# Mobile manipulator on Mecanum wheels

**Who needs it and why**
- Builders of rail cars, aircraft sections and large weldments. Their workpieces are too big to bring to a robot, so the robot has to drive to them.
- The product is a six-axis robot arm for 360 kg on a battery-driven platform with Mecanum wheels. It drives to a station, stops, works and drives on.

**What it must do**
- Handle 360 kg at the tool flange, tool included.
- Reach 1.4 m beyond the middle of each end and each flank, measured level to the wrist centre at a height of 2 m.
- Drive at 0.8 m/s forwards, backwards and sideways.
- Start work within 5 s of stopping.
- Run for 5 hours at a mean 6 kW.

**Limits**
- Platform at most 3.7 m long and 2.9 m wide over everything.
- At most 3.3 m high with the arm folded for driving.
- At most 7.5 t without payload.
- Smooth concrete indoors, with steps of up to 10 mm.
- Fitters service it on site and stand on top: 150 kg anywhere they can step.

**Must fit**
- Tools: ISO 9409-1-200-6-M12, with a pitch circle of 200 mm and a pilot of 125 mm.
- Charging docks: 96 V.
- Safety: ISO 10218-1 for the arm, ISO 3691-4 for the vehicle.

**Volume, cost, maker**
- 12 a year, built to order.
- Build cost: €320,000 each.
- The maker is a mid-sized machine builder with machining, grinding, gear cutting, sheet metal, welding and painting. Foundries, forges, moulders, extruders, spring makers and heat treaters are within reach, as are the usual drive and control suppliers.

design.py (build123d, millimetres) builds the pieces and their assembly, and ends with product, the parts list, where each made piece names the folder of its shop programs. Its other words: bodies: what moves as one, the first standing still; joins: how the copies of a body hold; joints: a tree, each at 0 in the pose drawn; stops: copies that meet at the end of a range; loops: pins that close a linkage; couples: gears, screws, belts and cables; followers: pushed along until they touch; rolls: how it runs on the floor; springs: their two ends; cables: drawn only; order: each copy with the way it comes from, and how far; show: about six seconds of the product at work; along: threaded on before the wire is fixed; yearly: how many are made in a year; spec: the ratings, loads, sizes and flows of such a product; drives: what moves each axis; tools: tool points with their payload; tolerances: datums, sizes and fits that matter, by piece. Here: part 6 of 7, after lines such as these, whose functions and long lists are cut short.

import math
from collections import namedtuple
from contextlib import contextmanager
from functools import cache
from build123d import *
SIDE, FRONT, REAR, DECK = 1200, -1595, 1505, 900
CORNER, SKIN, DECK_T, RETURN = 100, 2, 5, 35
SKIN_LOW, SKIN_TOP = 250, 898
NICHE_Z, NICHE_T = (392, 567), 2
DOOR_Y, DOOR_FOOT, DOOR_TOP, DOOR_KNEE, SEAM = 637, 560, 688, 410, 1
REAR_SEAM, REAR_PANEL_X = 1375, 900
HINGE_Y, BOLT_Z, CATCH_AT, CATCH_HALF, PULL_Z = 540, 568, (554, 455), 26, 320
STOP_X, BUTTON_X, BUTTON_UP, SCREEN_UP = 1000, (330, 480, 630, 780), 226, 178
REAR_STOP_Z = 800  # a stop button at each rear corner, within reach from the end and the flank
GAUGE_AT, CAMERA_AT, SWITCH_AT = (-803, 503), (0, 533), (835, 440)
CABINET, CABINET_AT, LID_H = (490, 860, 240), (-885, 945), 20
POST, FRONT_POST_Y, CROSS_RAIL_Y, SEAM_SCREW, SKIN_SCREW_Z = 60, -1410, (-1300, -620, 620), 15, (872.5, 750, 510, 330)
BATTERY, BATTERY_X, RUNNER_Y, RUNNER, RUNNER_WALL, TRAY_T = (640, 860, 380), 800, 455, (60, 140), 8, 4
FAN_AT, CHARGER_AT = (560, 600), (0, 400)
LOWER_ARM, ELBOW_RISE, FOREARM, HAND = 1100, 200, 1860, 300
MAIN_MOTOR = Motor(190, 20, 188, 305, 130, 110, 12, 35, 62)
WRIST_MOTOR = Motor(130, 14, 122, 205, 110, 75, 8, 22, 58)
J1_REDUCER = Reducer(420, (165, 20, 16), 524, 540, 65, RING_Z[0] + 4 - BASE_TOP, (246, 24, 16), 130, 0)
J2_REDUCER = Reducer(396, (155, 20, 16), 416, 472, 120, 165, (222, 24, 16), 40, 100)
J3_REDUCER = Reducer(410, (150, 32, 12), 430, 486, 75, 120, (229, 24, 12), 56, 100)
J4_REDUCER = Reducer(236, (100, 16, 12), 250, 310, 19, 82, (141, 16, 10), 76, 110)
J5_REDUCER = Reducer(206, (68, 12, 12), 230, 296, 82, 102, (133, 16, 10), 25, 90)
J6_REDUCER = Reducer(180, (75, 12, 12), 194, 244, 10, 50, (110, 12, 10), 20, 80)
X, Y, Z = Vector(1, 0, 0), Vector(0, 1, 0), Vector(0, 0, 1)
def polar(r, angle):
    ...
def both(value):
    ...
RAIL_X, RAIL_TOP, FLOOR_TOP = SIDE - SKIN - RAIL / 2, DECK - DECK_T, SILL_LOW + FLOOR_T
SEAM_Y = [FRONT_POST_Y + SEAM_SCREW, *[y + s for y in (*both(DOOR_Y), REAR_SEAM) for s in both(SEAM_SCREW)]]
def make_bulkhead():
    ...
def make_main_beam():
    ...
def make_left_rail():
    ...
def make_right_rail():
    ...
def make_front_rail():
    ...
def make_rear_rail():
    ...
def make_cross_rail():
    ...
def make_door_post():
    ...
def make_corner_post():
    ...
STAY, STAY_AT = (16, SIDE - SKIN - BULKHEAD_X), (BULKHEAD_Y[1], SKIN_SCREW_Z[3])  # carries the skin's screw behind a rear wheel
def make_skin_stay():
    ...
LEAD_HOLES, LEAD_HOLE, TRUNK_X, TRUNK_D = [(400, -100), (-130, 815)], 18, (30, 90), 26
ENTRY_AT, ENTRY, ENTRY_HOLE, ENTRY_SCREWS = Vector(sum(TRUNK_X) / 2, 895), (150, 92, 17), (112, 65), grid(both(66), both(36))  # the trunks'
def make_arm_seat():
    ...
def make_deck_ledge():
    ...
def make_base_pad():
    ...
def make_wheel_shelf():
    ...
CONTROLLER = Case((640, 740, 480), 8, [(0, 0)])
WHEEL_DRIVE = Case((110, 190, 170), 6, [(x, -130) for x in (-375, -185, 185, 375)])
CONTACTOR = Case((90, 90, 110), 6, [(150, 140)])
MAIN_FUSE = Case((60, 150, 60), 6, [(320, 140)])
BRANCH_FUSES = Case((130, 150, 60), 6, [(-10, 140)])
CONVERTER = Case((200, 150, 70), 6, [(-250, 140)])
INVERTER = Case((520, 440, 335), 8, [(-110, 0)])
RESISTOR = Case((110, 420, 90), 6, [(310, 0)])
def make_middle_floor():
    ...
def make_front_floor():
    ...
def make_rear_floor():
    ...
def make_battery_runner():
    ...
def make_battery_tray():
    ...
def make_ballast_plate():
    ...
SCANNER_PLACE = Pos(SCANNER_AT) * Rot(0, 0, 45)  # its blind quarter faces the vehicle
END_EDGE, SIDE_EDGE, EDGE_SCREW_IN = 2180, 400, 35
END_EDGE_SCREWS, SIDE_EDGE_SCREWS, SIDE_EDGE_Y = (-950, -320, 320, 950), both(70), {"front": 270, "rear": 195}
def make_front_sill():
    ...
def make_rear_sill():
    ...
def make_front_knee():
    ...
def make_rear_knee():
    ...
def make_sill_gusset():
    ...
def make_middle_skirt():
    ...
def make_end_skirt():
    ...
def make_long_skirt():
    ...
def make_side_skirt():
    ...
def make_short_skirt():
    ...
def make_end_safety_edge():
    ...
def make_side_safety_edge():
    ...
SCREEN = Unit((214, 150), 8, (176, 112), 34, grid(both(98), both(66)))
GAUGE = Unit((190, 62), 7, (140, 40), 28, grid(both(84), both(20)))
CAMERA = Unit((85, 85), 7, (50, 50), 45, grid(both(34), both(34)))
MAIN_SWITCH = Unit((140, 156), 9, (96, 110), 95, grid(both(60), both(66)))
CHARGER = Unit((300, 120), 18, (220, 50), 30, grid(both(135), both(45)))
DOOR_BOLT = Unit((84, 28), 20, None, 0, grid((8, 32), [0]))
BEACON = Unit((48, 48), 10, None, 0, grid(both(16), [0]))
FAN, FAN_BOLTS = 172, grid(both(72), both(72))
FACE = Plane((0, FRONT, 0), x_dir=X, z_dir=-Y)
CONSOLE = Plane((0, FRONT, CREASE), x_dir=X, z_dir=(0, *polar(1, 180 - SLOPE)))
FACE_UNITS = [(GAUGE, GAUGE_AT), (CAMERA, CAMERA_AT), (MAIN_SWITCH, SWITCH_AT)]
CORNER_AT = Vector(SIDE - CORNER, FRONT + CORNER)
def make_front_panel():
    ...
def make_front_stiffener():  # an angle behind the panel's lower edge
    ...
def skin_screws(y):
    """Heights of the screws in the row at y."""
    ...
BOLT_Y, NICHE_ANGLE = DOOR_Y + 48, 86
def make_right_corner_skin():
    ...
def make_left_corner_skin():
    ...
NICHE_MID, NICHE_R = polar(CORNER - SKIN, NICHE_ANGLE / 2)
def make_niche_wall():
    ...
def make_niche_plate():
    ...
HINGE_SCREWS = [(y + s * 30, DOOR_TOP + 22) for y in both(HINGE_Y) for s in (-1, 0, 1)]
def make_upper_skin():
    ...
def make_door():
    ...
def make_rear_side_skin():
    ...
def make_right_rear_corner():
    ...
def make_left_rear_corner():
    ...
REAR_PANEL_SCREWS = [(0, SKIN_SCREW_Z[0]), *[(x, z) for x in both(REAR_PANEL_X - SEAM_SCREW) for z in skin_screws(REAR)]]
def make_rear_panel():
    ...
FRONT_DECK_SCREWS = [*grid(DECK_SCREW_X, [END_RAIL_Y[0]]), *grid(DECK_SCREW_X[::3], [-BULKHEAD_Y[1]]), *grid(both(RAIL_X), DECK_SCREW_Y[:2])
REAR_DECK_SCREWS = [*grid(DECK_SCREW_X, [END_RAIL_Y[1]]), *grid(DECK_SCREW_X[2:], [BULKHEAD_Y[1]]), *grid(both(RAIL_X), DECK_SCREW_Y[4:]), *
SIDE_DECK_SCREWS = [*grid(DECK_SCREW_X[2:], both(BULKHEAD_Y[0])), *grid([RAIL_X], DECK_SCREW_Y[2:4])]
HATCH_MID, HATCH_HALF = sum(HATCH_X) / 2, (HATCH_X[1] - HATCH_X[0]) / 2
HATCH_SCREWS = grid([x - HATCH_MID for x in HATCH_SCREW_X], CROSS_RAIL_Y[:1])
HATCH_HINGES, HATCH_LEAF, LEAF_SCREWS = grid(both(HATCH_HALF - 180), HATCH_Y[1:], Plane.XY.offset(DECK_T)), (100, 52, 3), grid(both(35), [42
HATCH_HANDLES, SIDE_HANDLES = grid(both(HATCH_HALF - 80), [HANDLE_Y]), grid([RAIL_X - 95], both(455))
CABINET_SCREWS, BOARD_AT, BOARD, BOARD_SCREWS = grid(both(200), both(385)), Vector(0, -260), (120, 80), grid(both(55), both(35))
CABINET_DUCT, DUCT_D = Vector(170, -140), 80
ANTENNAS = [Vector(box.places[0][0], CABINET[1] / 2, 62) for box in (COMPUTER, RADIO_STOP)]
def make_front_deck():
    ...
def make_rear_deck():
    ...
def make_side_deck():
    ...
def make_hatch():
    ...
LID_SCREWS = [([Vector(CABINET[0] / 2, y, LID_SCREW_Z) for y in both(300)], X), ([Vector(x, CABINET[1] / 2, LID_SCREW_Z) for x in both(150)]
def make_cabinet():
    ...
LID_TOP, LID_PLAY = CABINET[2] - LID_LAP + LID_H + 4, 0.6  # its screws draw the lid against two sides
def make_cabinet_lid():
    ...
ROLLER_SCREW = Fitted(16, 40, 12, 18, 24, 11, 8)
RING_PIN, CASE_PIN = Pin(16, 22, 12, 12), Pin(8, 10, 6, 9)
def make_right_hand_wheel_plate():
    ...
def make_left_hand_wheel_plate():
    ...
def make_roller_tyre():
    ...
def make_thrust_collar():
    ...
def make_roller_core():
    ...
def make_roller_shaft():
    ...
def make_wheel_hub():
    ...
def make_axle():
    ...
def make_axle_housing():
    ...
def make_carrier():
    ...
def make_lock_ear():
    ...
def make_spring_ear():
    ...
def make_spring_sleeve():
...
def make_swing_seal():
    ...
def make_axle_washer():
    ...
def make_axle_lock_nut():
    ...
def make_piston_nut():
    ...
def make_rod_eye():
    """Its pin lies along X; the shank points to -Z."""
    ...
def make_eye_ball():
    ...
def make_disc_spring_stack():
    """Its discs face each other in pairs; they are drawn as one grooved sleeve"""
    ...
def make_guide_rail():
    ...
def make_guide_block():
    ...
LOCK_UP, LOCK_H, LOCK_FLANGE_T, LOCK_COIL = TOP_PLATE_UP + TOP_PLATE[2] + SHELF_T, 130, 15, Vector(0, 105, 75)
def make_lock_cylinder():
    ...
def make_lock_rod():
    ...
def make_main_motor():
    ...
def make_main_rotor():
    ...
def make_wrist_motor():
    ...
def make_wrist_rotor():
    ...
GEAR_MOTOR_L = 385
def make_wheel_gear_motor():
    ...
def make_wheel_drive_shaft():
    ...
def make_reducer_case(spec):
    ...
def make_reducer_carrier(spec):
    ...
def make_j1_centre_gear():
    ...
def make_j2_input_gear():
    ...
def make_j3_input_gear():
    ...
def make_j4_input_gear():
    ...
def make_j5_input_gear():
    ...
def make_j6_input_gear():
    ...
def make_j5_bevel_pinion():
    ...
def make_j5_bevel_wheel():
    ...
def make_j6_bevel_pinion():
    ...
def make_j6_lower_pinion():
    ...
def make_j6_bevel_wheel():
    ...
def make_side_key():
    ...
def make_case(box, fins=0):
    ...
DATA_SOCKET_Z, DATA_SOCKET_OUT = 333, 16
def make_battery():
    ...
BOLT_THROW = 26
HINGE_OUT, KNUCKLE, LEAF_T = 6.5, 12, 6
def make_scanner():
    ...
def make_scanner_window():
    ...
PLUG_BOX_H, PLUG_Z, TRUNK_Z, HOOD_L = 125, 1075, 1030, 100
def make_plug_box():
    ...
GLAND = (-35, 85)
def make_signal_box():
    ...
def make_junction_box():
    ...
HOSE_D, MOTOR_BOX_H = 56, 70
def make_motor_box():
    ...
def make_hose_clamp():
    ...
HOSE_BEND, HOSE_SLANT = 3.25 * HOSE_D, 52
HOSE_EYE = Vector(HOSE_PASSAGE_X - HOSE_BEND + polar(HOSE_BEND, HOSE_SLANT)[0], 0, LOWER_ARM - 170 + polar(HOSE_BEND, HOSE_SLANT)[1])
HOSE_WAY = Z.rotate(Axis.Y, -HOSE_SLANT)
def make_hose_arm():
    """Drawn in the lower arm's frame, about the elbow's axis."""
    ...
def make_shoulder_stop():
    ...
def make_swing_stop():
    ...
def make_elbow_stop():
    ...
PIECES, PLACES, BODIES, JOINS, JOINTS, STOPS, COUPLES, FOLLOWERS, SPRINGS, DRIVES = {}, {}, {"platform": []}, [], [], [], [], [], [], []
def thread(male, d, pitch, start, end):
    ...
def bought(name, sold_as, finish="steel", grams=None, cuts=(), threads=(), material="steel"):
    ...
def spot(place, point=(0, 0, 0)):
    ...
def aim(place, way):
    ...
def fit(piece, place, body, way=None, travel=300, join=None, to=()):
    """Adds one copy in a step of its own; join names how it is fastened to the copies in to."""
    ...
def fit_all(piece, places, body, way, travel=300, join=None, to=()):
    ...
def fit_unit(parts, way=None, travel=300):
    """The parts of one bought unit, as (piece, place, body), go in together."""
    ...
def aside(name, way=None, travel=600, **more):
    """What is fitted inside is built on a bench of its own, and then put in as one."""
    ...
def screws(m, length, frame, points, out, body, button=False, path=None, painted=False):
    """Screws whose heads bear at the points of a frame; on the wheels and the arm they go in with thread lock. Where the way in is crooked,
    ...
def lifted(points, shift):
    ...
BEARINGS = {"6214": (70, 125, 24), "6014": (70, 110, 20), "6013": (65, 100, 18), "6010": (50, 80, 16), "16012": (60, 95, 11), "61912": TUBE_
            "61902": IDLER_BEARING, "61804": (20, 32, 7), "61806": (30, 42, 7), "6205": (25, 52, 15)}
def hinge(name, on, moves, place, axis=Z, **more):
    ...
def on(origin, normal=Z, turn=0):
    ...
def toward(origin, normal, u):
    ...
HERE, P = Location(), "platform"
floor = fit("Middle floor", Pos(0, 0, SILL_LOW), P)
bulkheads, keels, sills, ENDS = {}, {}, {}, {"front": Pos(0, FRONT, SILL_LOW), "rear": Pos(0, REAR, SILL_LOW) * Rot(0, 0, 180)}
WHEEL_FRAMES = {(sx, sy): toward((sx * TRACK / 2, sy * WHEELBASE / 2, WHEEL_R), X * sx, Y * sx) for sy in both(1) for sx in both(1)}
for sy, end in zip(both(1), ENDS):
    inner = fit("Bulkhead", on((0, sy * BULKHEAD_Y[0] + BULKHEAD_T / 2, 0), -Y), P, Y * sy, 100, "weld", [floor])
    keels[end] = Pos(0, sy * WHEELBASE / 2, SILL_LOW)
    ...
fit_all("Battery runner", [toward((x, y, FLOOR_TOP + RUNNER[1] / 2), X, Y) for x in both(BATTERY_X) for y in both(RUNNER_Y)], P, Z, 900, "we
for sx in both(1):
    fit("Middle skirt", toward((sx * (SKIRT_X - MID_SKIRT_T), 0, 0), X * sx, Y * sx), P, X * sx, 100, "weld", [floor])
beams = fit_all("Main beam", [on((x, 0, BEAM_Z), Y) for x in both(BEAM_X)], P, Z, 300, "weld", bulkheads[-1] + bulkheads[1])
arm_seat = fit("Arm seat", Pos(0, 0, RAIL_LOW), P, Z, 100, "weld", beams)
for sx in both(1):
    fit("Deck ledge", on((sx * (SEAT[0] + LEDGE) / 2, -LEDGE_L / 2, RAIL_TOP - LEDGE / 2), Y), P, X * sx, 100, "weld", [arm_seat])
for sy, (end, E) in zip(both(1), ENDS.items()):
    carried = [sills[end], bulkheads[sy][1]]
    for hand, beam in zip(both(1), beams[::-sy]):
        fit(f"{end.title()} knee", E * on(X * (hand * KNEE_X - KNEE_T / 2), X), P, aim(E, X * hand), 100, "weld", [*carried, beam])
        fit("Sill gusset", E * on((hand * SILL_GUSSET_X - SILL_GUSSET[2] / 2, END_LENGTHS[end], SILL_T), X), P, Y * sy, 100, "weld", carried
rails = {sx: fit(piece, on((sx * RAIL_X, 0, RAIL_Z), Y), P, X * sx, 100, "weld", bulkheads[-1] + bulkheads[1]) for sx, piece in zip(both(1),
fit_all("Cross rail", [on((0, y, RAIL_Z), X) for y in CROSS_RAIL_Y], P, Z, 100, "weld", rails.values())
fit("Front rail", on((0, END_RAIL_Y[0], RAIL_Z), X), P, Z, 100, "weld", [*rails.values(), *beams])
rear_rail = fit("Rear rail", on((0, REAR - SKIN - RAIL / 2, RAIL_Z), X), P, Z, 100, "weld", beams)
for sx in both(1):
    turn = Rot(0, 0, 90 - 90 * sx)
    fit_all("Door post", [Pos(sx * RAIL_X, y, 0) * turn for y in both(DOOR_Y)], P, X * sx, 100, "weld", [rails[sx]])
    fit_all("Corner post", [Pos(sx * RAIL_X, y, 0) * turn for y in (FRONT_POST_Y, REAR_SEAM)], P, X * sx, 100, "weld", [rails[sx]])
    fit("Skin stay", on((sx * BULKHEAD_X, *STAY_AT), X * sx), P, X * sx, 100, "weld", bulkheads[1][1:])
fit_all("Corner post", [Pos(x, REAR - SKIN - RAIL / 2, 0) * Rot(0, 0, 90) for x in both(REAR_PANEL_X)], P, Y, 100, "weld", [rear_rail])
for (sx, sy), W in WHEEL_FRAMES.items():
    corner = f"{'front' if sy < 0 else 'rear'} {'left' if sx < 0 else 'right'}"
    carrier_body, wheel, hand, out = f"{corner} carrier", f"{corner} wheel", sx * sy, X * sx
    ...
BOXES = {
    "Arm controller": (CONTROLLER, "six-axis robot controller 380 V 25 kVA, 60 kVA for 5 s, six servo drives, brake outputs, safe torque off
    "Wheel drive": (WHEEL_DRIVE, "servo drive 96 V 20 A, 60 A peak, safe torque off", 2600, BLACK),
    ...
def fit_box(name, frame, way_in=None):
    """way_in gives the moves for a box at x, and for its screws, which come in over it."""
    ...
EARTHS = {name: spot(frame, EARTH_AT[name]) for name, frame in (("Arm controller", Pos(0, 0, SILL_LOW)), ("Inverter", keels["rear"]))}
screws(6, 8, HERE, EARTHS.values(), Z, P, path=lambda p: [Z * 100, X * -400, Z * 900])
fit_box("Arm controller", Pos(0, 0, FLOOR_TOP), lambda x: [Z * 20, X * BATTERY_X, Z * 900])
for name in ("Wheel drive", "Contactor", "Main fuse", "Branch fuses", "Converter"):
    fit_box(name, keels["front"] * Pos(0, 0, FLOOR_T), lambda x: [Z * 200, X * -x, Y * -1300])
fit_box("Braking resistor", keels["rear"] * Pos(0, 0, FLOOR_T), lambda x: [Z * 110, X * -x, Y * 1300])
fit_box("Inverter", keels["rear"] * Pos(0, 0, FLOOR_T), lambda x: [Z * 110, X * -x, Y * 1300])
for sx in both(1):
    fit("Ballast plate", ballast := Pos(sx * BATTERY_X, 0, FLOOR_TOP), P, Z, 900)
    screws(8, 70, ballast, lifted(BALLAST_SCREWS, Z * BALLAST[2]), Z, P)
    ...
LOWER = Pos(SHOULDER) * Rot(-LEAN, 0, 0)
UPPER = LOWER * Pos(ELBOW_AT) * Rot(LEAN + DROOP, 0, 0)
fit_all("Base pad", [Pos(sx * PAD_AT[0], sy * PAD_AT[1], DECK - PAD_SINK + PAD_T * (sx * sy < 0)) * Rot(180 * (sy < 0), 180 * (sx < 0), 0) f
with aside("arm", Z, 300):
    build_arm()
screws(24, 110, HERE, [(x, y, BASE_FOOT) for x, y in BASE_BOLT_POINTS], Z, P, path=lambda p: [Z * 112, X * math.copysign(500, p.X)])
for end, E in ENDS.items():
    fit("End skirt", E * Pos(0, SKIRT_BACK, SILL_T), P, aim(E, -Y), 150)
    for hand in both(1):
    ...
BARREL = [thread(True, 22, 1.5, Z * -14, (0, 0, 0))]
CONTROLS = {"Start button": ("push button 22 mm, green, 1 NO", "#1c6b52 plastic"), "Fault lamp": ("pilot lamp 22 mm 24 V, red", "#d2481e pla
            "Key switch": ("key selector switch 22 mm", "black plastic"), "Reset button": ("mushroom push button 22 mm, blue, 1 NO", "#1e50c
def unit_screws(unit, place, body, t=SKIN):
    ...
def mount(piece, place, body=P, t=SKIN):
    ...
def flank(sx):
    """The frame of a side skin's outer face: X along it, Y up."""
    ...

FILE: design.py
def door_bolt(sx, sy):
    name, place = f"{'front' if sy < 0 else 'rear'} {'left' if sx < 0 else 'right'} bolt", toward((sx * SIDE, sy * BOLT_Y, BOLT_Z), X * sx, Y * sy)
    case, bolt = fit_unit([("Bolt case", place, P), ("Door bolt", place, name)], X * sx, 40)
    screws(4, 6, place, lifted(DOOR_BOLT.screws, Z * -SKIN), -Z, P, True, lambda p: [Z * -90, Y * 400 * sx * sy])
    JOINTS.append({"name": name, "type": "slide", "on": P, "moves": name, "at": spot(place, Z * 12), "axis": Y * sy, "range": (0, BOLT_THROW)})
    STOPS.extend({"joint": name, "at": end, "between": [bolt, case]} for end in (0, BOLT_THROW))


def stop_button(name, place):
    out = aim(place, Z)
    body, head = fit_unit([("Stop button", place, P), ("Stop mushroom", place, name)], out, 70)
    JOINTS.append({"name": name, "type": "slide", "on": P, "moves": name, "at": spot(place, Z * 9), "axis": -out, "range": (0, 5)})
    STOPS.extend({"joint": name, "at": end, "between": [head, body]} for end in (0, 5))


def skin_screw_points(sx, y0, y1):
    return [(sx * SIDE, y, z) for y in SEAM_Y if y0 < y < y1 for z in skin_screws(y)]


for sx, side in zip(both(1), ("left", "right")):
    F, door = flank(sx), f"{side} door"
    with aside(f"{side} door panel", X * sx, 150):
        with aside(door):
            leaf = fit("Door", F * Pos(0, 0, -SKIN), door)
            pins = [F * Pos(u, DOOR_TOP, HINGE_OUT) for u in both(HINGE_Y)]
            for pin in pins:
                leaves = fit_unit([("Fixed hinge leaf", pin, P), ("Door hinge leaf", pin, door)], Z, 60)
                JOINS.append([leaves[1], leaf, "weld"])
            mount("Door pull", F * Pos(0, PULL_Z), door)
            for u in both(CATCH_AT[0]):
                mount("Door catch", F * Pos(u + CATCH_HALF, CATCH_AT[1]), door)
                mount("Door stud", F * Pos(u - CATCH_HALF, CATCH_AT[1]), door)
        upper = fit("Upper skin", F * Pos(0, 0, -SKIN), P, X * sx + Z, 40)
        screws(6, 8, F, [(u, v, 0) for u, v in HINGE_SCREWS], Z, P, button=True)
    screws(6, 8, HERE, skin_screw_points(sx, -DOOR_Y, DOOR_Y), X * sx, P, button=True)
    hinge(door, P, door, F * Pos(HINGE_Y, DOOR_TOP, HINGE_OUT), -X, range=(0, 180), holds_by=leaves, after={f"{end} {side} bolt": BOLT_THROW for end in ("front", "rear")})
    with aside(f"{side} rear skin", X * sx, 150):
        fit("Rear side skin", on((sx * (SIDE - SKIN / 2) - SKIN / 2, 0, 0), X), P)
        door_bolt(sx, 1)
    with aside(f"{side} rear corner", X * sx + Y, 150):
        fit(f"{side.title()} rear corner", HERE, P)
        stop_button(f"rear {side} stop", place := on((sx * STOP_X, REAR, REAR_STOP_Z), Y))
        fit("Panel nut", place * on(Z * -SKIN, -Z), P, -Y, 60)
    screws(6, 8, HERE, [*skin_screw_points(sx, DOOR_Y, REAR), (sx * SIDE, *STAY_AT)], X * sx, P, button=True)
with aside("rear panel", Y, 150):
    back = toward((0, REAR, 0), Y, -X)
    fit("Rear panel", back * Pos(0, 0, -SKIN), P)
    mount("Charging plate", back * Pos(*CHARGER_AT))
    for u in both(FAN_AT[0]):
        fit("Fan", back * on((u, FAN_AT[1], -SKIN), -Z), P, -Y, 60)
        screws(4, 8, back, lifted(FAN_BOLTS, Vector(u, FAN_AT[1])), Z, P, button=True)
screws(6, 8, back, [(u, v, 0) for u, v in REAR_PANEL_SCREWS + [(u, v) for u in both(REAR_PANEL_X + SEAM_SCREW) for v in skin_screws(REAR)]], Z, P, button=True)
with aside("front cover", -Y, 1100):
    # TIG welded, and ground smooth.
    panel, niches = fit("Front panel", HERE, P), []
    fit("Front stiffener", toward((0, FRONT + SKIN, SKIN_LOW), X, Y), P, Y, 60, "weld", [panel])
    for sx, side in zip(both(1), ("Left", "Right")):
        skin = fit(f"{side} corner skin", HERE, P, X * sx - Z, 60, "weld", [panel])
        niches.append(niche := Pos(sx * CORNER_AT.X, CORNER_AT.Y, 0) * Rot(0, 0, -90 + sx * NICHE_ANGLE / 2))
        wall = fit("Niche wall", niche, P, aim(niche, -X), 100, "weld", [skin])
        fit_all("Niche plate", [niche * Pos(0, 0, z) for z in (NICHE_Z[0] - NICHE_T, NICHE_Z[1])], P, aim(niche, -X), 150, "weld", [wall, skin])
    for sx, niche in zip(both(1), niches):
        place = niche * Pos(NICHE_MID - 12, 0, NICHE_Z[0]) * Rot(0, 0, 90)
        fit_unit([("Beacon", place, P), ("Beacon lens", place, P)], aim(niche, X), 100)
        unit_screws(BEACON, place, P)
    for piece, (unit, place) in zip(("Battery gauge", "Camera", "Main switch"), FACE_UNITS):
        mount(piece, FACE.location * Pos(*place))
    mount("Touch screen", CONSOLE.location * Pos(0, SCREEN_UP))
    buttons = [CONSOLE.location * Pos(x, BUTTON_UP) for x in (*both(STOP_X), *BUTTON_X)]
    for side, place in zip(("left", "right"), buttons):
        stop_button(f"{side} stop", place)
    for (piece, (sold_as, finish)), place in zip(CONTROLS.items(), buttons[2:]):
        bought(piece, sold_as, finish, 45, threads=BARREL, material="PA6")
        fit(piece, place, P, CONSOLE.z_dir, 70)
    fit_all("Panel nut", [place * on(Z * -SKIN, -Z) for place in buttons], P, -CONSOLE.z_dir, 60)
for sx in both(1):
    screws(6, 8, HERE, skin_screw_points(sx, FRONT, -DOOR_Y), X * sx, P, button=True)
    door_bolt(sx, -1)

# Deck and cabinet
TOP = Pos(0, 0, RAIL_TOP)

for piece, places, points, handles in (("Front deck", [TOP], FRONT_DECK_SCREWS, []), ("Rear deck", [TOP], REAR_DECK_SCREWS, []),
                                       ("Side deck", [TOP, TOP * Rot(0, 0, 180)], SIDE_DECK_SCREWS, SIDE_HANDLES), ("Hatch", [TOP * Pos(x, 0) for x in both(HATCH_MID)], HATCH_SCREWS, HATCH_HANDLES)):
    for k, place in enumerate(places):
        with aside(f"{piece.lower()} {k + 1}", path=[Z * 12, (Y * 1000 if piece == "Rear deck" else Z * 20)]):
            fit(piece, place, P)
            for handle in handles:
                mount("Deck handle", place * Pos(handle + Z * DECK_T), t=DECK_T)
        screws(6, 12, place, lifted(points, Z * DECK_T), Z, P, button=True)
bought("Hatch hinge leaf", "flat butt hinge 100 x 104", "chrome")
for pin in [TOP * Pos(p + X * x) for x in both(HATCH_MID) for p in HATCH_HINGES]:
    for turn in (0, 180):
        fit("Hatch hinge leaf", pin * Rot(0, 0, turn), P, Z, 20)
    screws(5, 8, pin, [p * way + Z * HATCH_LEAF[2] for p in LEAF_SCREWS for way in both(1)], Z, P, button=True)
INSIDE = Pos(*CABINET_AT, DECK + SKIN)
OUTSIDE = INSIDE * Pos(0, 0, -SKIN)
bought("Clinch nut", "self-clinching nut M4 for 2 mm sheet", "zinc steel", threads=[thread(False, 4, 0.7, Z * -1.9, Z * 2.1)])
bought("Antenna", "2.4 GHz antenna puck with M22 stud", "black plastic", 90, threads=BARREL, material="PA6")
with aside("cabinet", Z, 60):
    cabinet = fit("Cabinet", OUTSIDE, P)
    for points, out in LID_SCREWS:
        fit_all("Clinch nut", [OUTSIDE * on(p - out * SKIN, -out) for p in points], P, -out, 20, "press", [cabinet])
    fit_all("Antenna", [OUTSIDE * on(p, Y) for p in ANTENNAS], P, Y, 30)
    fit_all("Panel nut", [OUTSIDE * on(p - Y * SKIN, -Y) for p in ANTENNAS], P, -Y, 30)
screws(5, 8, INSIDE, CABINET_SCREWS, Z, P, button=True)
for piece, hole, points, plate_of in (("Lead grommet", LEAD_HOLE, LEAD_HOLES[:1], "Arm seat-1"), ("Lead grommet", LEAD_HOLE, LEAD_HOLES[1:], "Rear deck-1"),
                                      ("Duct grommet", DUCT_D, [spot(INSIDE, CABINET_DUCT)], cabinet)):
    bought(piece, f"push-in grommet for a hole of {hole}", "black rubber", material="rubber EPDM")
    fit_all(piece, [Pos(*point) if plate_of == cabinet else Pos(*point, DECK) for point in points], P, Z, 20, "press", [plate_of])
bought("Cable entry", "split cable entry frame for two made-up cables of 26, cut-out 112 x 65", "black plastic", material="PA6")
fit("Cable entry", entry := Pos(ENTRY_AT + Z * DECK), P, Z, 20)
screws(5, 22, entry, lifted(ENTRY_SCREWS, Z * ENTRY[2]), Z, P)
for name in ("Navigation computer", "Safety controller", "Radio stop"):
    fit_box(name, INSIDE)
fit_all("Standoff", [INSIDE * Pos(p + BOARD_AT) for p in BOARD_SCREWS], P, Z, 20)
fit("Brake board", INSIDE * Pos(BOARD_AT + Z * 10), P, Z, 260)
screws(3, 6, INSIDE, lifted(BOARD_SCREWS, BOARD_AT + Z * 11.6), Z, P, button=True)
fit("Cabinet lid", OUTSIDE * Pos(-LID_PLAY, -LID_PLAY, LID_TOP) * Rot(180, 0, 0), P, Z, 60)
for points, out in LID_SCREWS:
    screws(4, 8, OUTSIDE, lifted(points, out * SKIN), out, P, button=True)



# Rails
#   96 V, 400 A, 120 mm2 XLPE: two batteries (a 250 A fuse in each, 70 mm2), main fuse, main switch; behind the contactor, which precharges first, the inverter (285 A)
#     and, through a 125 A fuse on 35 mm2, the four wheel drives (20 A each, 60 A for 2 s). With the converter that is 372 A; the arm's peak draws 680 A for 5 s.
#   380 V three-phase, 38 A, 10 mm2: inverter to arm controller. Braking current goes back to the batteries, its excess to the braking resistor.
#     Both cases are bonded to the frame, and the arm by the earth cores of its trunks.
#   24 V, 25 A: converter, fused at 10 A ahead of the contactor, to the safety controller, whose fused terminals feed all the controls.
# Drivers and inputs
#   J1 to J6: a drive in the arm controller each; motor and brake share one cable, the encoder has its own. Two trunks reach the plug box;
#     from there J1 and J2 have their cables up the hollow reducer, and J3 to J6 run in the hose to the motor box.
#   Wheel motors and encoders: a wheel drive and a hybrid cable each. Wheel brakes, 24 V 0.5 A: the brake board, a lead each, which runs on to the suspension's lock valve, 0.33 A.
#   Four stop buttons, radio stop, scanners and safety edges: two channels each into the safety controller. It orders a controlled stop (category 1) of arm
#     and wheels, and 1.5 s later drops the contactor, all torque enables and both relays of the brake board, whose guided contacts report back.
#   Batteries: their management boards give charge, current, heat and limits to the navigation computer on a CAN bus, for the gauge and for docking.
#     Their interlock contacts, in series into the safety controller, open 3 s before a pack cuts out. A lead works the charging plate's relay and pilot.
#     Buttons, lamp and beacons share the console loom; the fans run on 24 V.
#   Touch screen, camera and gauge: one bus from the navigation computer, which has a bus to the wheel drives and another to the arm controller.
# The ties that hold the cables to the frame, and the edge strip in the bulkheads' windows, are left off
CABLES, SHEATH, ORANGE = [], "black rubber", "#d9731a plastic"


def cable(d, finish, *way, body=P):
    """A cable along straight runs, bent round the corners between them. A name among the corners is the body that carries those after it."""
    corners = []
    for item in way:
        if isinstance(item, str):
            body = item
        else:
            corners.append((body, Vector(item)))
    heading = [(b - a).normalized() for (_, a), (_, b) in zip(corners, corners[1:])]
    through, r = [[*corners[0], heading[0]]], 3.25 * d
    for (body, corner), before, after in zip(corners[1:], heading, heading[1:]):
        angle, normal = before.get_angle(after), before.cross(after).normalized()
        start, inward, count = corner - before * r * math.tan(math.radians(angle / 2)), normal.cross(before), math.ceil(angle / 30.1)
        for k in range(count + 1):
            cos, sin = polar(1, angle * k / count)
            through.append([body, start + before * r * sin + inward * r * (1 - cos), before * cos + inward * sin])
    CABLES.append({"d": d, "finish": finish, "through": through + [[*corners[-1], heading[-1]]]})


def hop(a, b, z):
    """From one point to another by way of a height."""
    return [a, (*tuple(a)[:2], z), (*tuple(b)[:2], z), b]


def within(frame, *points):
    return [spot(frame, p) for p in points]


def lid_of(name, k=0, u=0, v=0):
    """A terminal on the top of a box."""
    return spot(PLACES[name][k], (u, v, BOXES[name][0].size[2]))


def flank_of(name, k, out, shift, z):
    """A terminal on the side of a box."""
    size = BOXES[name][0].size
    return spot(PLACES[name][k], Vector(out.X * size[0] / 2, out.Y * size[1] / 2, z) + Z.cross(Vector(abs(out.X), -abs(out.Y))) * shift)


# Power, on two cores
SOCKET, SWITCH_BACK = Vector(BATTERY_X - BATTERY[0] / 2 - 17, 60, 537), FRONT + MAIN_SWITCH.deep
for sx, v in zip(both(1), (57, 20)):
    fuse = lid_of("Main fuse", v=v)
    cable(30, ORANGE, (sx * SOCKET.X, -SOCKET.Y, SOCKET.Z), (sx * SOCKET.X, -150, SOCKET.Z), (sx * 250, -560, 500 - 20 * sx), (fuse.X, fuse.Y, 400 + 30 * sx), fuse)
cable(24, ORANGE, (0, REAR - CHARGER.deep, CHARGER_AT[1]), (0, 1350, CHARGER_AT[1]), (220, 1150, 480), (250, 560, 480), (SOCKET.X, 150, SOCKET.Z), SOCKET)
for end, x, z, y in ((lid_of("Main fuse", v=-55), SWITCH_AT[0] + 25, 380, -1330), (lid_of("Contactor", v=-22), SWITCH_AT[0] - 25, 440, -1375)):
    cable(38, ORANGE, end, (end.X, end.Y, z), (end.X - 60, y, z), (x, y, SWITCH_AT[1]), (x, SWITCH_BACK, SWITCH_AT[1]))
start, end = lid_of("Contactor", v=22), lid_of("Inverter", 0, 200, 150)
cable(38, ORANGE, start, (start.X, start.Y, 530), (580, start.Y, 600), (580, -560, 730), (580, 620, 730), (560, end.Y, 610), (end.X, end.Y, 590), end)
for d, shift in ((24, 20), (10, -20)):  # from behind the contactor, and from ahead of it
    cable(d, ORANGE, flank_of("Contactor", 0, -X, shift, 35), flank_of("Branch fuses", 0, X, shift, 35))
cable(10, ORANGE, flank_of("Branch fuses", 0, -X, 0, 35), flank_of("Converter", 0, X, 0, 35))
start, end = flank_of("Branch fuses", 0, -Y, 0, 35), flank_of("Wheel drive", 2, -X, 0, 35)
cable(24, ORANGE, start, (start.X, end.Y, start.Z), end)
for (name, screw_at), out in zip(EARTHS.items(), (-X, X)):
    start = flank_of(name, 0, out, screw_at.Y - spot(PLACES[name][0]).Y, 60)
    cable(7, "#8fb41e plastic", start, (screw_at.X, screw_at.Y, start.Z), screw_at + Z * 6)
cable(14, ORANGE, flank_of("Inverter", 0, X, 0, 55), flank_of("Braking resistor", 0, -X, 0, 55))
cable(20, ORANGE, flank_of("Inverter", 0, -Y, 0, 180), flank_of("Arm controller", 0, Y, -110, 180))
for k in range(3):
    for d, finish, shift in ((24, ORANGE, 50), (7, SHEATH, -50)):  # the drives pass supply, bus and enable on
        cable(d, finish, flank_of("Wheel drive", k, X, shift, 90), flank_of("Wheel drive", k + 1, -X, shift, 90))
MOTOR_PLUGS = {}
for k, ((sx, sy), drive) in enumerate(zip(WHEEL_FRAMES, (0, 3, 1, 2))):
    carrier = [body for body in BODIES if body.endswith("carrier")][k]
    plug, brake = within(PLACES["Wheel gear motor"][k], *[(u, 84, GEAR_MOTOR_L - 75) for u in both(14)])
    start, MOTOR_PLUGS[carrier] = lid_of("Wheel drive", drive, 0, 60), brake
    aft = [*hop(start, (sx * 505, start.Y, 740), 600), (sx * 505, plug.Y, 740)] if sy > 0 else [start, start + Z * 160]
    cable(16, ORANGE, *aft, plug + Z * 140, carrier, plug)
    coil, tap = spot(PLACES["Lock cylinder"][k], LOCK_COIL), spot(PLACES["Wheel gear motor"][k], (0, 84, GEAR_MOTOR_L - 94))
    cable(5, SHEATH, coil, (tap.X, tap.Y, coil.Z), carrier, tap)

# Controls: twenty cables leave the cabinet by its duct, and run along the left side through the bulkheads' windows.
SLOTS = [Vector(*CABINET_AT) + CABINET_DUCT + Vector(u, v, 790 - 21 - v) for u, v in [(31, 0), (0, 31), (-31, 0), (0, -31), *[(u, v) for v in range(-21, 22, 14) for u in range(-21, 22, 14)]]]


def from_cabinet(d, terminal, y, *way):
    slot = SLOTS.pop()
    cable(d, SHEATH, *hop(terminal, slot, DECK + 130 + 5 * len(SLOTS)), *([(slot.X, y, slot.Z)] if y else []), *way)


def down_to(end, *body):
    """From the left side, under the main beam, to a terminal that faces up."""
    return [*[(-450, end.Y, 560)] * (end.X > -400), (end.X, end.Y, 500), *body, end]


def behind(u, v, deep):
    return CONSOLE.from_local_coords((u, v, -deep))


SAFE = [lid_of("Safety controller", 0, u, v) for v in (30, 0, -30) for u in (-75, -25, 25, 75)]
BUS = [lid_of("Navigation computer", 0, u, 60) for u in (-90, -30, 30, 90)]
BOARD_EDGE, TERMINAL_TOP = BOARD[0] / 2 - 7, 25
for k, (carrier, plug) in enumerate(MOTOR_PLUGS.items()):
    from_cabinet(6, spot(INSIDE, BOARD_AT + Vector(BOARD_EDGE, 10.16 * (k - 1.5), TERMINAL_TOP)), plug.Y if plug.Y < 0 else 700, *([(-450, 760, 560)] * (plug.X > 0 < plug.Y)), *down_to(plug, carrier)[plug.X > 0 < plug.Y:])
for d, terminal, end in ((9, SAFE[0], lid_of("Converter", 0, -60, 45)), (6, SAFE[1], lid_of("Contactor", 0, -30, 0)), (7, SAFE[2], lid_of("Wheel drive", 0, 0, -85)), (7, BUS[0], lid_of("Wheel drive", 0, 0, 30))):
    from_cabinet(d, terminal, end.Y, *down_to(end))
from_cabinet(9, SAFE[3], 200, (-420, 200, 750), (-420, 200, 450), flank_of("Arm controller", 0, -X, 200, 450 - FLOOR_TOP))
from_cabinet(9, SAFE[4], -1250, behind(-STOP_X, BUTTON_UP, 120), behind(-STOP_X, BUTTON_UP, 47))
from_cabinet(8, BUS[1], -1250, (-450, -1300, 600), (0, -1330, 600), behind(0, SCREEN_UP, 110), behind(0, SCREEN_UP, SCREEN.deep))
for k, (end, E) in enumerate(ENDS.items()):
    y = spot(E, Y * 260).Y
    inside = [(-450, y, 560)] * (end == "front")
    from_cabinet(6, SAFE[5 + k], y, *inside, spot(E, (1000, 220, 260)), *within(E * SCANNER_PLACE, (0, 60, 200), (0, 60, 60), (0, 30, 60)))
    from_cabinet(5, SAFE[7 + k], y, *within(E, *[(END_EDGE_SCREWS[-k], v, z) for v, z in ((170, 330), (170, -4), (EDGE_SCREW_IN + 20, -4))]))
    for hand in both(1):
        cable(5, SHEATH, *within(E, (hand * (END_EDGE_SCREWS[-1] + 28), EDGE_SCREW_IN + 10, -4), (hand * (SIDE - EDGE_SCREW_IN - 10), SIDE_EDGE_Y[end] + SIDE_EDGE_SCREWS[0] - 28, -4)))
FAN_Y, FAN_SIDE = REAR - 25, FAN_AT[0] - FAN / 2
from_cabinet(5, SAFE[9], 1300, (-FAN_AT[0], FAN_Y, 770), (-FAN_AT[0], FAN_Y, FAN_AT[1] + FAN / 2))
from_cabinet(7, BUS[2], 120, (-420, 120, 800), (-420, 120, 450), flank_of("Arm controller", 0, -X, 120, 450 - FLOOR_TOP))
REAR_STOPS = PLACES["Stop button"][:2]
from_cabinet(7, lid_of("Safety controller", 0, 50, 15), 1250, *within(REAR_STOPS[0], Z * -130, Z * -47))
left, right = ([start, start - Z * 90, Vector(start.X, 1380, 600)] for start in (spot(place, Z * -42) - Z * 10.5 for place in REAR_STOPS))
cable(7, SHEATH, *left, *right[::-1])
DATA_X, DATA_Z = BATTERY_X - BATTERY[0] / 2 - DATA_SOCKET_OUT, spot(PLACES["Battery"][0], Z * DATA_SOCKET_Z).Z
for terminal, y in ((BUS[3], 30), (lid_of("Safety controller", 0, 0, 15), 0)):  # the batteries' bus, and their interlock
    from_cabinet(6, terminal, y, (-420, y, 750), (-420, y, DATA_Z), (-DATA_X, y, DATA_Z))
left, right = ([(sx * x, -30, z) for x, z in ((DATA_X, DATA_Z), (410, DATA_Z), (350, 622))] for sx in both(1))
cable(8, SHEATH, *left, *right[::-1])  # both run on to the second pack, which switches the charging plate's relay and talks to the dock
cable(6, SHEATH, (DATA_X, 30, DATA_Z), (420, 30, DATA_Z), (420, 400, 540), (280, 470, 530), (250, 1170, 530), *[(60, y, CHARGER_AT[1]) for y in (1380, REAR - CHARGER.deep)])
cable(5, SHEATH, *[(x, FAN_Y, FAN_AT[1]) for x in both(FAN_SIDE)])
for name, antenna in zip(("Navigation computer", "Radio stop"), ANTENNAS):
    cable(5, SHEATH, flank_of(name, 0, Y, 0, antenna.Z - SKIN), spot(OUTSIDE, antenna - Y * 14))
cable(7, SHEATH, flank_of("Radio stop", 0, X, 0, 50), flank_of("Safety controller", 0, -X, 0, 50))
cable(8, SHEATH, flank_of("Safety controller", 0, Y, 0, 50), flank_of("Navigation computer", 0, -Y, 0, 50))
for terminal, v in zip(SAFE[10:], (20, -12)):
    cable(6, SHEATH, *hop(terminal, spot(INSIDE, BOARD_AT + Vector(-BOARD_EDGE, v, TERMINAL_TOP)), DECK + 130))
CONSOLE_X = (-STOP_X, *BUTTON_X, STOP_X)
for a, b in zip(CONSOLE_X, CONSOLE_X[1:]):
    cable(7, SHEATH, behind(a + 10.5, BUTTON_UP, 42), behind(b - 10.5, BUTTON_UP, 42))
for sx, place in zip(both(1), PLACES["Beacon"]):
    start = behind(sx * STOP_X, BUTTON_UP - 10.5, 40)
    cable(4, SHEATH, start, behind(sx * STOP_X, 120, 40), (start.X, -1500, 340), spot(place, Z * -50), spot(place))
cable(6, SHEATH, behind(0, SCREEN_UP - 40, SCREEN.deep), behind(0, SCREEN_UP - 40, 80), (0, -1470, CAMERA_AT[1] + 12), (0, FRONT + CAMERA.deep, CAMERA_AT[1] + 12))
cable(6, SHEATH, *[(x, y, z) for x, z, ys in ((0, CAMERA_AT[1] - 12, (FRONT + CAMERA.deep, -1500)), (*GAUGE_AT, (-1500, FRONT + GAUGE.deep))) for y in ys])

# The arm
PLUG_FACE, (LEAD_X, LEAD_Y) = TOWER_Y + PLUG_BOX_H, LEAD_HOLES[1]
for d, finish, x, start, y in ((14, "#e0c000 plastic", LEAD_X, PLUG_FACE, LEAD_Y), *[(TRUNK_D, SHEATH, x, PLUG_FACE + HOOD_L, ENTRY_AT.Y) for x in TRUNK_X]):
    cable(d, finish, (x, start, TRUNK_Z), (x, y, TRUNK_Z), (x, y, 500), flank_of("Arm controller", 0, Y, x, 500 - FLOOR_TOP))
gland = spot(PLACES["Signal box"][0], (GLAND[0], -RED_BOX[2] / 2 - 24, GLAND[1]))
cable(14, "#e0c000 plastic", gland, gland - Z * 30, (435, -110, 1040), (*LEAD_HOLES[0], 950), (*LEAD_HOLES[0], 480), flank_of("Arm controller", 0, X, LEAD_HOLES[0][1], 480 - FLOOR_TOP))
HOSE_X, CLAMP_EYE, BOX_FACE = -13, CLAMP_AT + Z * 45, MOTOR_BOX_AT + X * MOTOR_BOX_H
cable(HOSE_D, SHEATH, (HOSE_X, TOWER_Y, 1000), (HOSE_X, 0, 960), "turret", (HOSE_X, 0, 1495), (-160, -350, 1490),
      "lower arm", *within(LOWER, (-160, 0, 10), (-140, 0, 300), (HOSE_PASSAGE_X, 0, 860), (HOSE_PASSAGE_X, 0, LOWER_ARM - 170 + polar(HOSE_BEND, HOSE_SLANT / 2)[1] / polar(1, HOSE_SLANT / 2)[0]), HOSE_EYE + HOSE_WAY * 235),
      "forearm", *within(UPPER, (-265, 265, 285), CLAMP_EYE - CLAMP_WAY * 68, CLAMP_EYE + CLAMP_WAY * 60, (290, -590, 225), (450, 15, 212), BOX_FACE))


def main_sockets(k, out=0):
    return within(PLACES["Main motor"][k], *[(u, MAIN_MOTOR.body / 2 + 20 + out, 0.8 * MAIN_MOTOR.length) for u in both(0.12 * MAIN_MOTOR.body)])


for k, side in enumerate(both(1)):
    for d, (x, y), socket_at, ahead in zip((14, 8), ((27, 12 * side), (22, 29 * side)), main_sockets(k), main_sockets(k, 75 - 35 * k)):
        across = [(x, 150 + 2 * d, 1560 + 2 * d + 80 * k)] + [(ahead.X - 100, 150 + 2 * d, 1640 + 2 * d), ahead + Vector(0, 120, -40)] * k
        cable(d, SHEATH, (40 + 40 * k + d, TOWER_Y, 1010), (x + 15, 250, 1010), (x, y, 1010), "turret", (x, y, 1440 - 2 * y), *across, ahead, socket_at)
for d, socket_at in zip((14, 8), main_sockets(2)):  # J3's sockets face down, with room for their plugs
    x, y, z = spot(UPPER.inverse(), socket_at)
    cable(d, SHEATH, *within(UPPER, (165, y, MOTOR_BOX_AT.Z - 44), (165, y, 120), (300, y, 120), (300, y, z - 130), (x, y, z - 130)), socket_at, body="forearm")
for k, place in enumerate(PLACES["Wrist motor"]):
    for j, (d, u) in enumerate(zip((12, 7), both(0.2 * WRIST_MOTOR.body))):
        x, z = MOTOR_BOX_AT.X + 22 + 20 * j, MOTOR_BOX_AT.Z + (0, -28, 28)[k]
        side = within(UPPER, (x, MOTOR_BOX_AT.Y + 52, z), (x, 103, z), (260 + 15 * j, 103, z), (260 + 15 * j, 470 + 20 * j, z))
        cable(d, SHEATH, *side, *within(place, *[(u, 0, WRIST_MOTOR.length + 8 + h) for h in (49 + 20 * j, 0)]), body="forearm")
cable(10, SHEATH, *within(UPPER, MOTOR_BOX_AT + Vector(45, -52, -20), (175, JUNCTION_Y - 22, 190), (175, JUNCTION_Y - 22, 60)), body="forearm")


def depth(body):
    """How many joints lie between the platform and a body."""
    return next((1 + depth(joint["on"]) for joint in JOINTS if joint["moves"] == body), 0)


def copies(piece, part):
    return [place * part for place in PLACES[piece]]


if __name__ == "__main__":
    assembly = Compound(children=[
        *copies("Middle floor", make_middle_floor()),  # Middle floor
        *copies("Bulkhead", make_bulkhead()),  # Bulkhead
        *copies("Front floor", make_front_floor()),  # Front floor
        *copies("Wheel shelf", make_wheel_shelf()),  # Wheel shelf
        *copies("Front sill", make_front_sill()),  # Front sill
        *copies("Rear floor", make_rear_floor()),  # Rear floor
        *copies("Rear sill", make_rear_sill()),  # Rear sill
        *copies("Front knee", make_front_knee()),  # Front knee
        *copies("Rear knee", make_rear_knee()),  # Rear knee
        *copies("Sill gusset", make_sill_gusset()),  # Sill gusset
        *copies("Battery runner", make_battery_runner()),  # Battery runner
        *copies("Middle skirt", make_middle_skirt()),  # Middle skirt
        *copies("Main beam", make_main_beam()),  # Main beam
        *copies("Arm seat", make_arm_seat()),  # Arm seat
        *copies("Deck ledge", make_deck_ledge()),  # Deck ledge
        *copies("Left rail", make_left_rail()),  # Left rail
        *copies("Right rail", make_right_rail()),  # Right rail
        *copies("Cross rail", make_cross_rail()),  # Cross rail
        *copies("Front rail", make_front_rail()),  # Front rail
        *copies("Rear rail", make_rear_rail()),  # Rear rail
        *copies("Door post", make_door_post()),  # Door post
        *copies("Corner post", make_corner_post()),  # Corner post
        *copies("Skin stay", make_skin_stay()),  # Skin stay
        *copies("Top plate", make_top_plate()),  # Top plate
        *copies("Upright", make_upright()),  # Upright
        *copies("Gusset", make_gusset()),  # Gusset
        *copies("Carrier", make_carrier()),  # Carrier
        *copies("Spring ear", make_spring_ear()),  # Spring ear
        *copies("Lock ear", make_lock_ear()),  # Lock ear
        *copies("Axle housing", make_axle_housing()),  # Axle housing
        *copies("Axle", make_axle()),  # Axle
        *copies("Axle washer", make_axle_washer()),  # Axle washer
        *copies("Spring sleeve", make_spring_sleeve()),  # Spring sleeve
        *copies("Wheel hub", make_wheel_hub()),  # Wheel hub
        *copies("Right hand wheel plate", make_right_hand_wheel_plate()),  # Right hand wheel plate
        *copies("Roller core", make_roller_core()),  # Roller core
        *copies("Roller tyre", make_roller_tyre()),  # Roller tyre
        *copies("Roller shaft", make_roller_shaft()),  # Roller shaft
        *copies("Left hand wheel plate", make_left_hand_wheel_plate()),  # Left hand wheel plate
        *copies("Ballast plate", make_ballast_plate()),  # Ballast plate
        *copies("Battery tray", make_battery_tray()),  # Battery tray
        *copies("Base pad", make_base_pad()),  # Base pad
        *copies("Base", make_base()),  # Base
        *copies("Swing ring", make_swing_ring()),  # Swing ring
        *copies("Turret", make_turret()),  # Turret
        *copies("Swing dog", make_swing_dog()),  # Swing dog
        *copies("Motor pinion", make_motor_pinion()),  # Motor pinion
        *copies("Lower arm", make_lower_arm()),  # Lower arm
        *copies("Eye spacer", make_eye_spacer()),  # Eye spacer
        *copies("Crank pin", make_crank_pin()),  # Crank pin
        *copies("Shoulder cover", make_shoulder_cover()),  # Shoulder cover
        *copies("Support pin", make_support_pin()),  # Support pin
        *copies("Support cap", make_support_cap()),  # Support cap
        *copies("Balancer housing", make_balancer_housing()),  # Balancer housing
        *copies("Balancer nose", make_balancer_nose()),  # Balancer nose
        *copies("Rod guide", make_rod_guide()),  # Rod guide
        *copies("Outer spring", make_outer_spring()),  # Outer spring
        *copies("Inner spring", make_inner_spring()),  # Inner spring
        *copies("Balancer rod", make_balancer_rod()),  # Balancer rod
        *copies("Piston", make_piston()),  # Piston
        *copies("Balancer cap", make_balancer_cap()),  # Balancer cap
        *copies("Trunnion pin", make_trunnion_pin()),  # Trunnion pin
        *copies("Elbow", make_elbow()),  # Elbow
        *copies("Elbow cover", make_elbow_cover()),  # Elbow cover
        *copies("Forearm tube", make_forearm_tube()),  # Forearm tube
        *copies("Forearm bell", make_forearm_bell()),  # Forearm bell
        *copies("Wrist body", make_wrist_body()),  # Wrist body
        *copies("Neck shim", make_neck_shim()),  # Neck shim
        *copies("Neck cartridge", make_neck_cartridge()),  # Neck cartridge
        *copies("J5 spacer", make_j5_spacer()),  # J5 spacer
        *copies("J6 spacer", make_j6_spacer()),  # J6 spacer
        *copies("Yoke", make_yoke()),  # Yoke
        *copies("Wrist cover", make_wrist_cover()),  # Wrist cover
        *copies("Side shim", make_side_shim()),  # Side shim
        *copies("Side cartridge", make_side_cartridge()),  # Side cartridge
        *copies("Side gear", make_side_gear()),  # Side gear
        *copies("Idler gear", make_idler_gear()),  # Idler gear
        *copies("Short idler stud", make_short_idler_stud()),  # Short idler stud
        *copies("Keeper plate", make_keeper_plate()),  # Keeper plate
        *copies("Keeper ring", make_keeper_ring()),  # Keeper ring
        *copies("Keeper screw", make_countersunk_screw(3, 8)),  # Keeper screw
        *copies("Long idler stud", make_long_idler_stud()),  # Long idler stud
        *copies("Idler spacer", make_idler_spacer()),  # Idler spacer
        *copies("Idler circlip", make_circlip(CLIPS["Idler circlip"])),  # Idler circlip
        *copies("J5 shaft circlip", make_circlip(CLIPS["J5 shaft circlip"])),  # J5 shaft circlip
        *copies("J5 bore circlip", make_circlip(CLIPS["J5 bore circlip"])),  # J5 bore circlip
        *copies("J6 shaft circlip", make_circlip(CLIPS["J6 shaft circlip"])),  # J6 shaft circlip
        *copies("J6 bore circlip", make_circlip(CLIPS["J6 bore circlip"])),  # J6 bore circlip
        *copies("J4 bore circlip", make_circlip(CLIPS["J4 bore circlip"])),  # J4 bore circlip
        *copies("J4 seal", make_shaft_seal("J4")),  # J4 seal
        *copies("J5 seal", make_shaft_seal("J5")),  # J5 seal
        *copies("J6 seal", make_shaft_seal("J6")),  # J6 seal
        *copies("Side seal", make_shaft_seal("Side")),  # Side seal
        *copies("Side cover", make_side_cover()),  # Side cover
        *copies("Tool flange", make_tool_flange()),  # Tool flange
        *copies("J4 gear", make_j4_gear()),  # J4 gear

        *copies("J4 tube", make_j4_tube()),  # J4 tube
        *copies("J4 spline end", make_j4_spline_end()),  # J4 spline end
        *copies("J5 gear", make_j5_gear()),  # J5 gear
        *copies("J5 tube", make_j5_tube()),  # J5 tube
        *copies("J5 spline end", make_j5_spline_end()),  # J5 spline end
        *copies("J6 coupling", make_j6_coupling()),  # J6 coupling
        *copies("J6 bar", make_j6_bar()),  # J6 bar
        *copies("J5 collar", make_j5_collar()),  # J5 collar
        *copies("J6 collar", make_j6_collar()),  # J6 collar
        *copies("Collar set screw", make_set_screw(4, 5)),  # Collar set screw
        *copies("J6 spline end", make_j6_spline_end()),  # J6 spline end
        *copies("Gear case", make_gear_case()),  # Gear case
        *copies("Motor gear", make_motor_gear()),  # Motor gear
        *copies("Box bracket", make_box_bracket()),  # Box bracket
        *copies("End skirt", make_end_skirt()),  # End skirt
        *copies("Long skirt", make_long_skirt()),  # Long skirt
        *copies("Side skirt", make_side_skirt()),  # Side skirt
        *copies("Short skirt", make_short_skirt()),  # Short skirt
        *copies("Door", make_door()),  # Door
        *copies("Upper skin", make_upper_skin()),  # Upper skin
        *copies("Rear side skin", make_rear_side_skin()),  # Rear side skin
        *copies("Left rear corner", make_left_rear_corner()),  # Left rear corner
        *copies("Right rear corner", make_right_rear_corner()),  # Right rear corner
        *copies("Rear panel", make_rear_panel()),  # Rear panel
        *copies("Front panel", make_front_panel()),  # Front panel
        *copies("Front stiffener", make_front_stiffener()),  # Front stiffener
        *copies("Left corner skin", make_left_corner_skin()),  # Left corner skin
        *copies("Niche wall", make_niche_wall()),  # Niche wall
        *copies("Niche plate", make_niche_plate()),  # Niche plate
        *copies("Right corner skin", make_right_corner_skin()),  # Right corner skin
        *copies("Front deck", make_front_deck()),  # Front deck
        *copies("Rear deck", make_rear_deck()),  # Rear deck
        *copies("Side deck", make_side_deck()),  # Side deck
        *copies("Hatch", make_hatch()),  # Hatch
        *copies("Cabinet", make_cabinet()),  # Cabinet
        *copies("Brake board", make_brake_board()),  # Brake board
        *copies("Cabinet lid", make_cabinet_lid()),  # Cabinet lid
        *copies("Guide rail", make_guide_rail()),  # Guide rail
        *copies("Guide block", make_guide_block()),  # Guide block
        *copies("Taper roller bearing inner ring", make_taper_roller_bearing_inner_ring()),  # Taper roller bearing inner ring
        *copies("Taper roller bearing outer ring", make_taper_roller_bearing_outer_ring()),  # Taper roller bearing outer ring
        *copies("Axle seal", make_axle_seal()),  # Axle seal
        *copies("Axle lock nut", make_axle_lock_nut()),  # Axle lock nut
        *copies("Wheel gear motor", make_wheel_gear_motor()),  # Wheel gear motor
        *copies("Wheel drive shaft", make_wheel_drive_shaft()),  # Wheel drive shaft
        *copies("Disc spring stack", make_disc_spring_stack()),  # Disc spring stack
        *copies("Stop washer", make_stop_washer()),  # Stop washer
        *copies("Needle bearing", make_needle_bearing()),  # Needle bearing
        *copies("Roller seal", make_roller_seal()),  # Roller seal
        *copies("Thrust bearing", make_thrust_bearing()),  # Thrust bearing
        *copies("Thrust collar", make_thrust_collar()),  # Thrust collar
        *copies("Roller screw", make_shoulder_screw(ROLLER_SCREW)),  # Roller screw
        *copies("Lock cylinder", make_lock_cylinder()),  # Lock cylinder
        *copies("Lock rod", make_lock_rod()),  # Lock rod
        *copies("Arm controller", make_case(CONTROLLER, 8)),  # Arm controller
        *copies("Wheel drive", make_case(WHEEL_DRIVE, 4)),  # Wheel drive
        *copies("Contactor", make_case(CONTACTOR, 0)),  # Contactor
        *copies("Main fuse", make_case(MAIN_FUSE, 0)),  # Main fuse
        *copies("Branch fuses", make_case(BRANCH_FUSES, 0)),  # Branch fuses
        *copies("Converter", make_case(CONVERTER, 6)),  # Converter
        *copies("Braking resistor", make_case(RESISTOR, 4)),  # Braking resistor
        *copies("Inverter", make_case(INVERTER, 8)),  # Inverter
        *copies("Battery", make_battery()),  # Battery
        *copies("Swing stop", make_swing_stop()),  # Swing stop
        *copies("Stop slider", make_stop_slider()),  # Stop slider
        *copies("Stop rod", make_stop_rod()),  # Stop rod
        *copies("Rating plate", make_rating_plate()),  # Rating plate
        *copies("Rod set screw", make_set_screw(10, 12)),  # Rod set screw
        *copies("J1 reducer case", make_reducer_case(J1_REDUCER)),  # J1 reducer case
        *copies("J1 reducer carrier", make_reducer_carrier(J1_REDUCER)),  # J1 reducer carrier
        *copies("J1 centre gear", make_j1_centre_gear()),  # J1 centre gear
        *copies("Grease plug", make_set_screw(10, 12)),  # Grease plug
        *copies("Swing seal", make_swing_seal()),  # Swing seal
        *copies("Dowel", make_dowel(RING_PIN)),  # Dowel
        *copies("Diamond pin", make_diamond_pin(RING_PIN)),  # Diamond pin
        *copies("Main motor", make_main_motor()),  # Main motor
        *copies("Main rotor", make_main_rotor()),  # Main rotor
        *copies("Shoulder stop", make_shoulder_stop()),  # Shoulder stop
        *copies("Rod eye", make_rod_eye()),  # Rod eye
        *copies("Eye ball", make_eye_ball()),  # Eye ball
        *copies("J2 reducer case", make_reducer_case(J2_REDUCER)),  # J2 reducer case
        *copies("J2 reducer carrier", make_reducer_carrier(J2_REDUCER)),  # J2 reducer carrier
        *copies("J2 input gear", make_j2_input_gear()),  # J2 input gear
        *copies("Bearing 6214 inner", make_inner_ring(*BEARINGS["6214"])),  # Bearing 6214 inner
        *copies("Bearing 6214 outer", make_outer_ring(*BEARINGS["6214"])),  # Bearing 6214 outer
        *copies("Bush", make_bush()),  # Bush
        *copies("Piston nut", make_piston_nut()),  # Piston nut
        *copies("J3 reducer case", make_reducer_case(J3_REDUCER)),  # J3 reducer case
        *copies("J3 reducer carrier", make_reducer_carrier(J3_REDUCER)),  # J3 reducer carrier
        *copies("J3 input gear", make_j3_input_gear()),  # J3 input gear
        *copies("Bearing 61912 inner", make_inner_ring(*BEARINGS["61912"])),  # Bearing 61912 inner
        *copies("Bearing 61912 outer", make_outer_ring(*BEARINGS["61912"])),  # Bearing 61912 outer
        *copies("Bell seal", make_bell_seal()),  # Bell seal
        *copies("J4 reducer case", make_reducer_case(J4_REDUCER)),  # J4 reducer case
        *copies("J4 reducer carrier", make_reducer_carrier(J4_REDUCER)),  # J4 reducer carrier
        *copies("J4 input gear", make_j4_input_gear()),  # J4 input gear
        *copies("J5 bevel pinion", make_j5_bevel_pinion()),  # J5 bevel pinion
        *copies("Bearing 6010 inner", make_inner_ring(*BEARINGS["6010"])),  # Bearing 6010 inner
        *copies("Bearing 6010 outer", make_outer_ring(*BEARINGS["6010"])),  # Bearing 6010 outer
        *copies("J6 bevel pinion", make_j6_bevel_pinion()),  # J6 bevel pinion
        *copies("Bearing 61806 inner", make_inner_ring(*BEARINGS["61806"])),  # Bearing 61806 inner
        *copies("Bearing 61806 outer", make_outer_ring(*BEARINGS["61806"])),  # Bearing 61806 outer
        *copies("Bearing 6013 inner", make_inner_ring(*BEARINGS["6013"])),  # Bearing 6013 inner
        *copies("Bearing 6013 outer", make_outer_ring(*BEARINGS["6013"])),  # Bearing 6013 outer
        *copies("J5 reducer case", make_reducer_case(J5_REDUCER)),  # J5 reducer case
        *copies("J5 reducer carrier", make_reducer_carrier(J5_REDUCER)),  # J5 reducer carrier
        *copies("J5 input gear", make_j5_input_gear()),  # J5 input gear
        *copies("J5 bevel wheel", make_j5_bevel_wheel()),  # J5 bevel wheel
        *copies("Bearing 6205 inner", make_inner_ring(*BEARINGS["6205"])),  # Bearing 6205 inner
        *copies("Bearing 6205 outer", make_outer_ring(*BEARINGS["6205"])),  # Bearing 6205 outer
        *copies("J6 bevel wheel", make_j6_bevel_wheel()),  # J6 bevel wheel
        *copies("Side key", make_side_key()),  # Side key
        *copies("J6 reducer case", make_reducer_case(J6_REDUCER)),  # J6 reducer case
        *copies("J6 reducer carrier", make_reducer_carrier(J6_REDUCER)),  # J6 reducer carrier
        *copies("J6 input gear", make_j6_input_gear()),  # J6 input gear
        *copies("J6 lower pinion", make_j6_lower_pinion()),  # J6 lower pinion
        *copies("Bearing 6014 inner", make_inner_ring(*BEARINGS["6014"])),  # Bearing 6014 inner
        *copies("Bearing 6014 outer", make_outer_ring(*BEARINGS["6014"])),  # Bearing 6014 outer
        *copies("Bearing 16012 inner", make_inner_ring(*BEARINGS["16012"])),  # Bearing 16012 inner
        *copies("Bearing 16012 outer", make_outer_ring(*BEARINGS["16012"])),  # Bearing 16012 outer
        *copies("Bearing 61808 inner", make_inner_ring(*BEARINGS["61808"])),  # Bearing 61808 inner
        *copies("Bearing 61808 outer", make_outer_ring(*BEARINGS["61808"])),  # Bearing 61808 outer
        *copies("Bearing 61902 inner", make_inner_ring(*BEARINGS["61902"])),  # Bearing 61902 inner
        *copies("Bearing 61902 outer", make_outer_ring(*BEARINGS["61902"])),  # Bearing 61902 outer
        *copies("Bearing 61804 inner", make_inner_ring(*BEARINGS["61804"])),  # Bearing 61804 inner
        *copies("Bearing 61804 outer", make_outer_ring(*BEARINGS["61804"])),  # Bearing 61804 outer
        *copies("Case pin", make_dowel(CASE_PIN)),  # Case pin
        *copies("Case diamond pin", make_diamond_pin(CASE_PIN)),  # Case diamond pin
        *copies("Wrist motor", make_wrist_motor()),  # Wrist motor
        *copies("Wrist rotor", make_wrist_rotor()),  # Wrist rotor
        *copies("Small set screw", make_set_screw(6, 8)),  # Small set screw
        *copies("Junction box", make_junction_box()),  # Junction box
        *copies("Motor box", make_motor_box()),  # Motor box
        *copies("Hose clamp", make_hose_clamp()),  # Hose clamp
        *copies("Elbow stop", make_elbow_stop()),  # Elbow stop
        *copies("Hose arm", make_hose_arm()),  # Hose arm
        *copies("Plug box", make_plug_box()),  # Plug box
        *copies("Signal box", make_signal_box()),  # Signal box
        *copies("Scanner", make_scanner()),  # Scanner
        *copies("Scanner window", make_scanner_window()),  # Scanner window
        *copies("End safety edge", make_end_safety_edge()),  # End safety edge
        *copies("Side safety edge", make_side_safety_edge()),  # Side safety edge
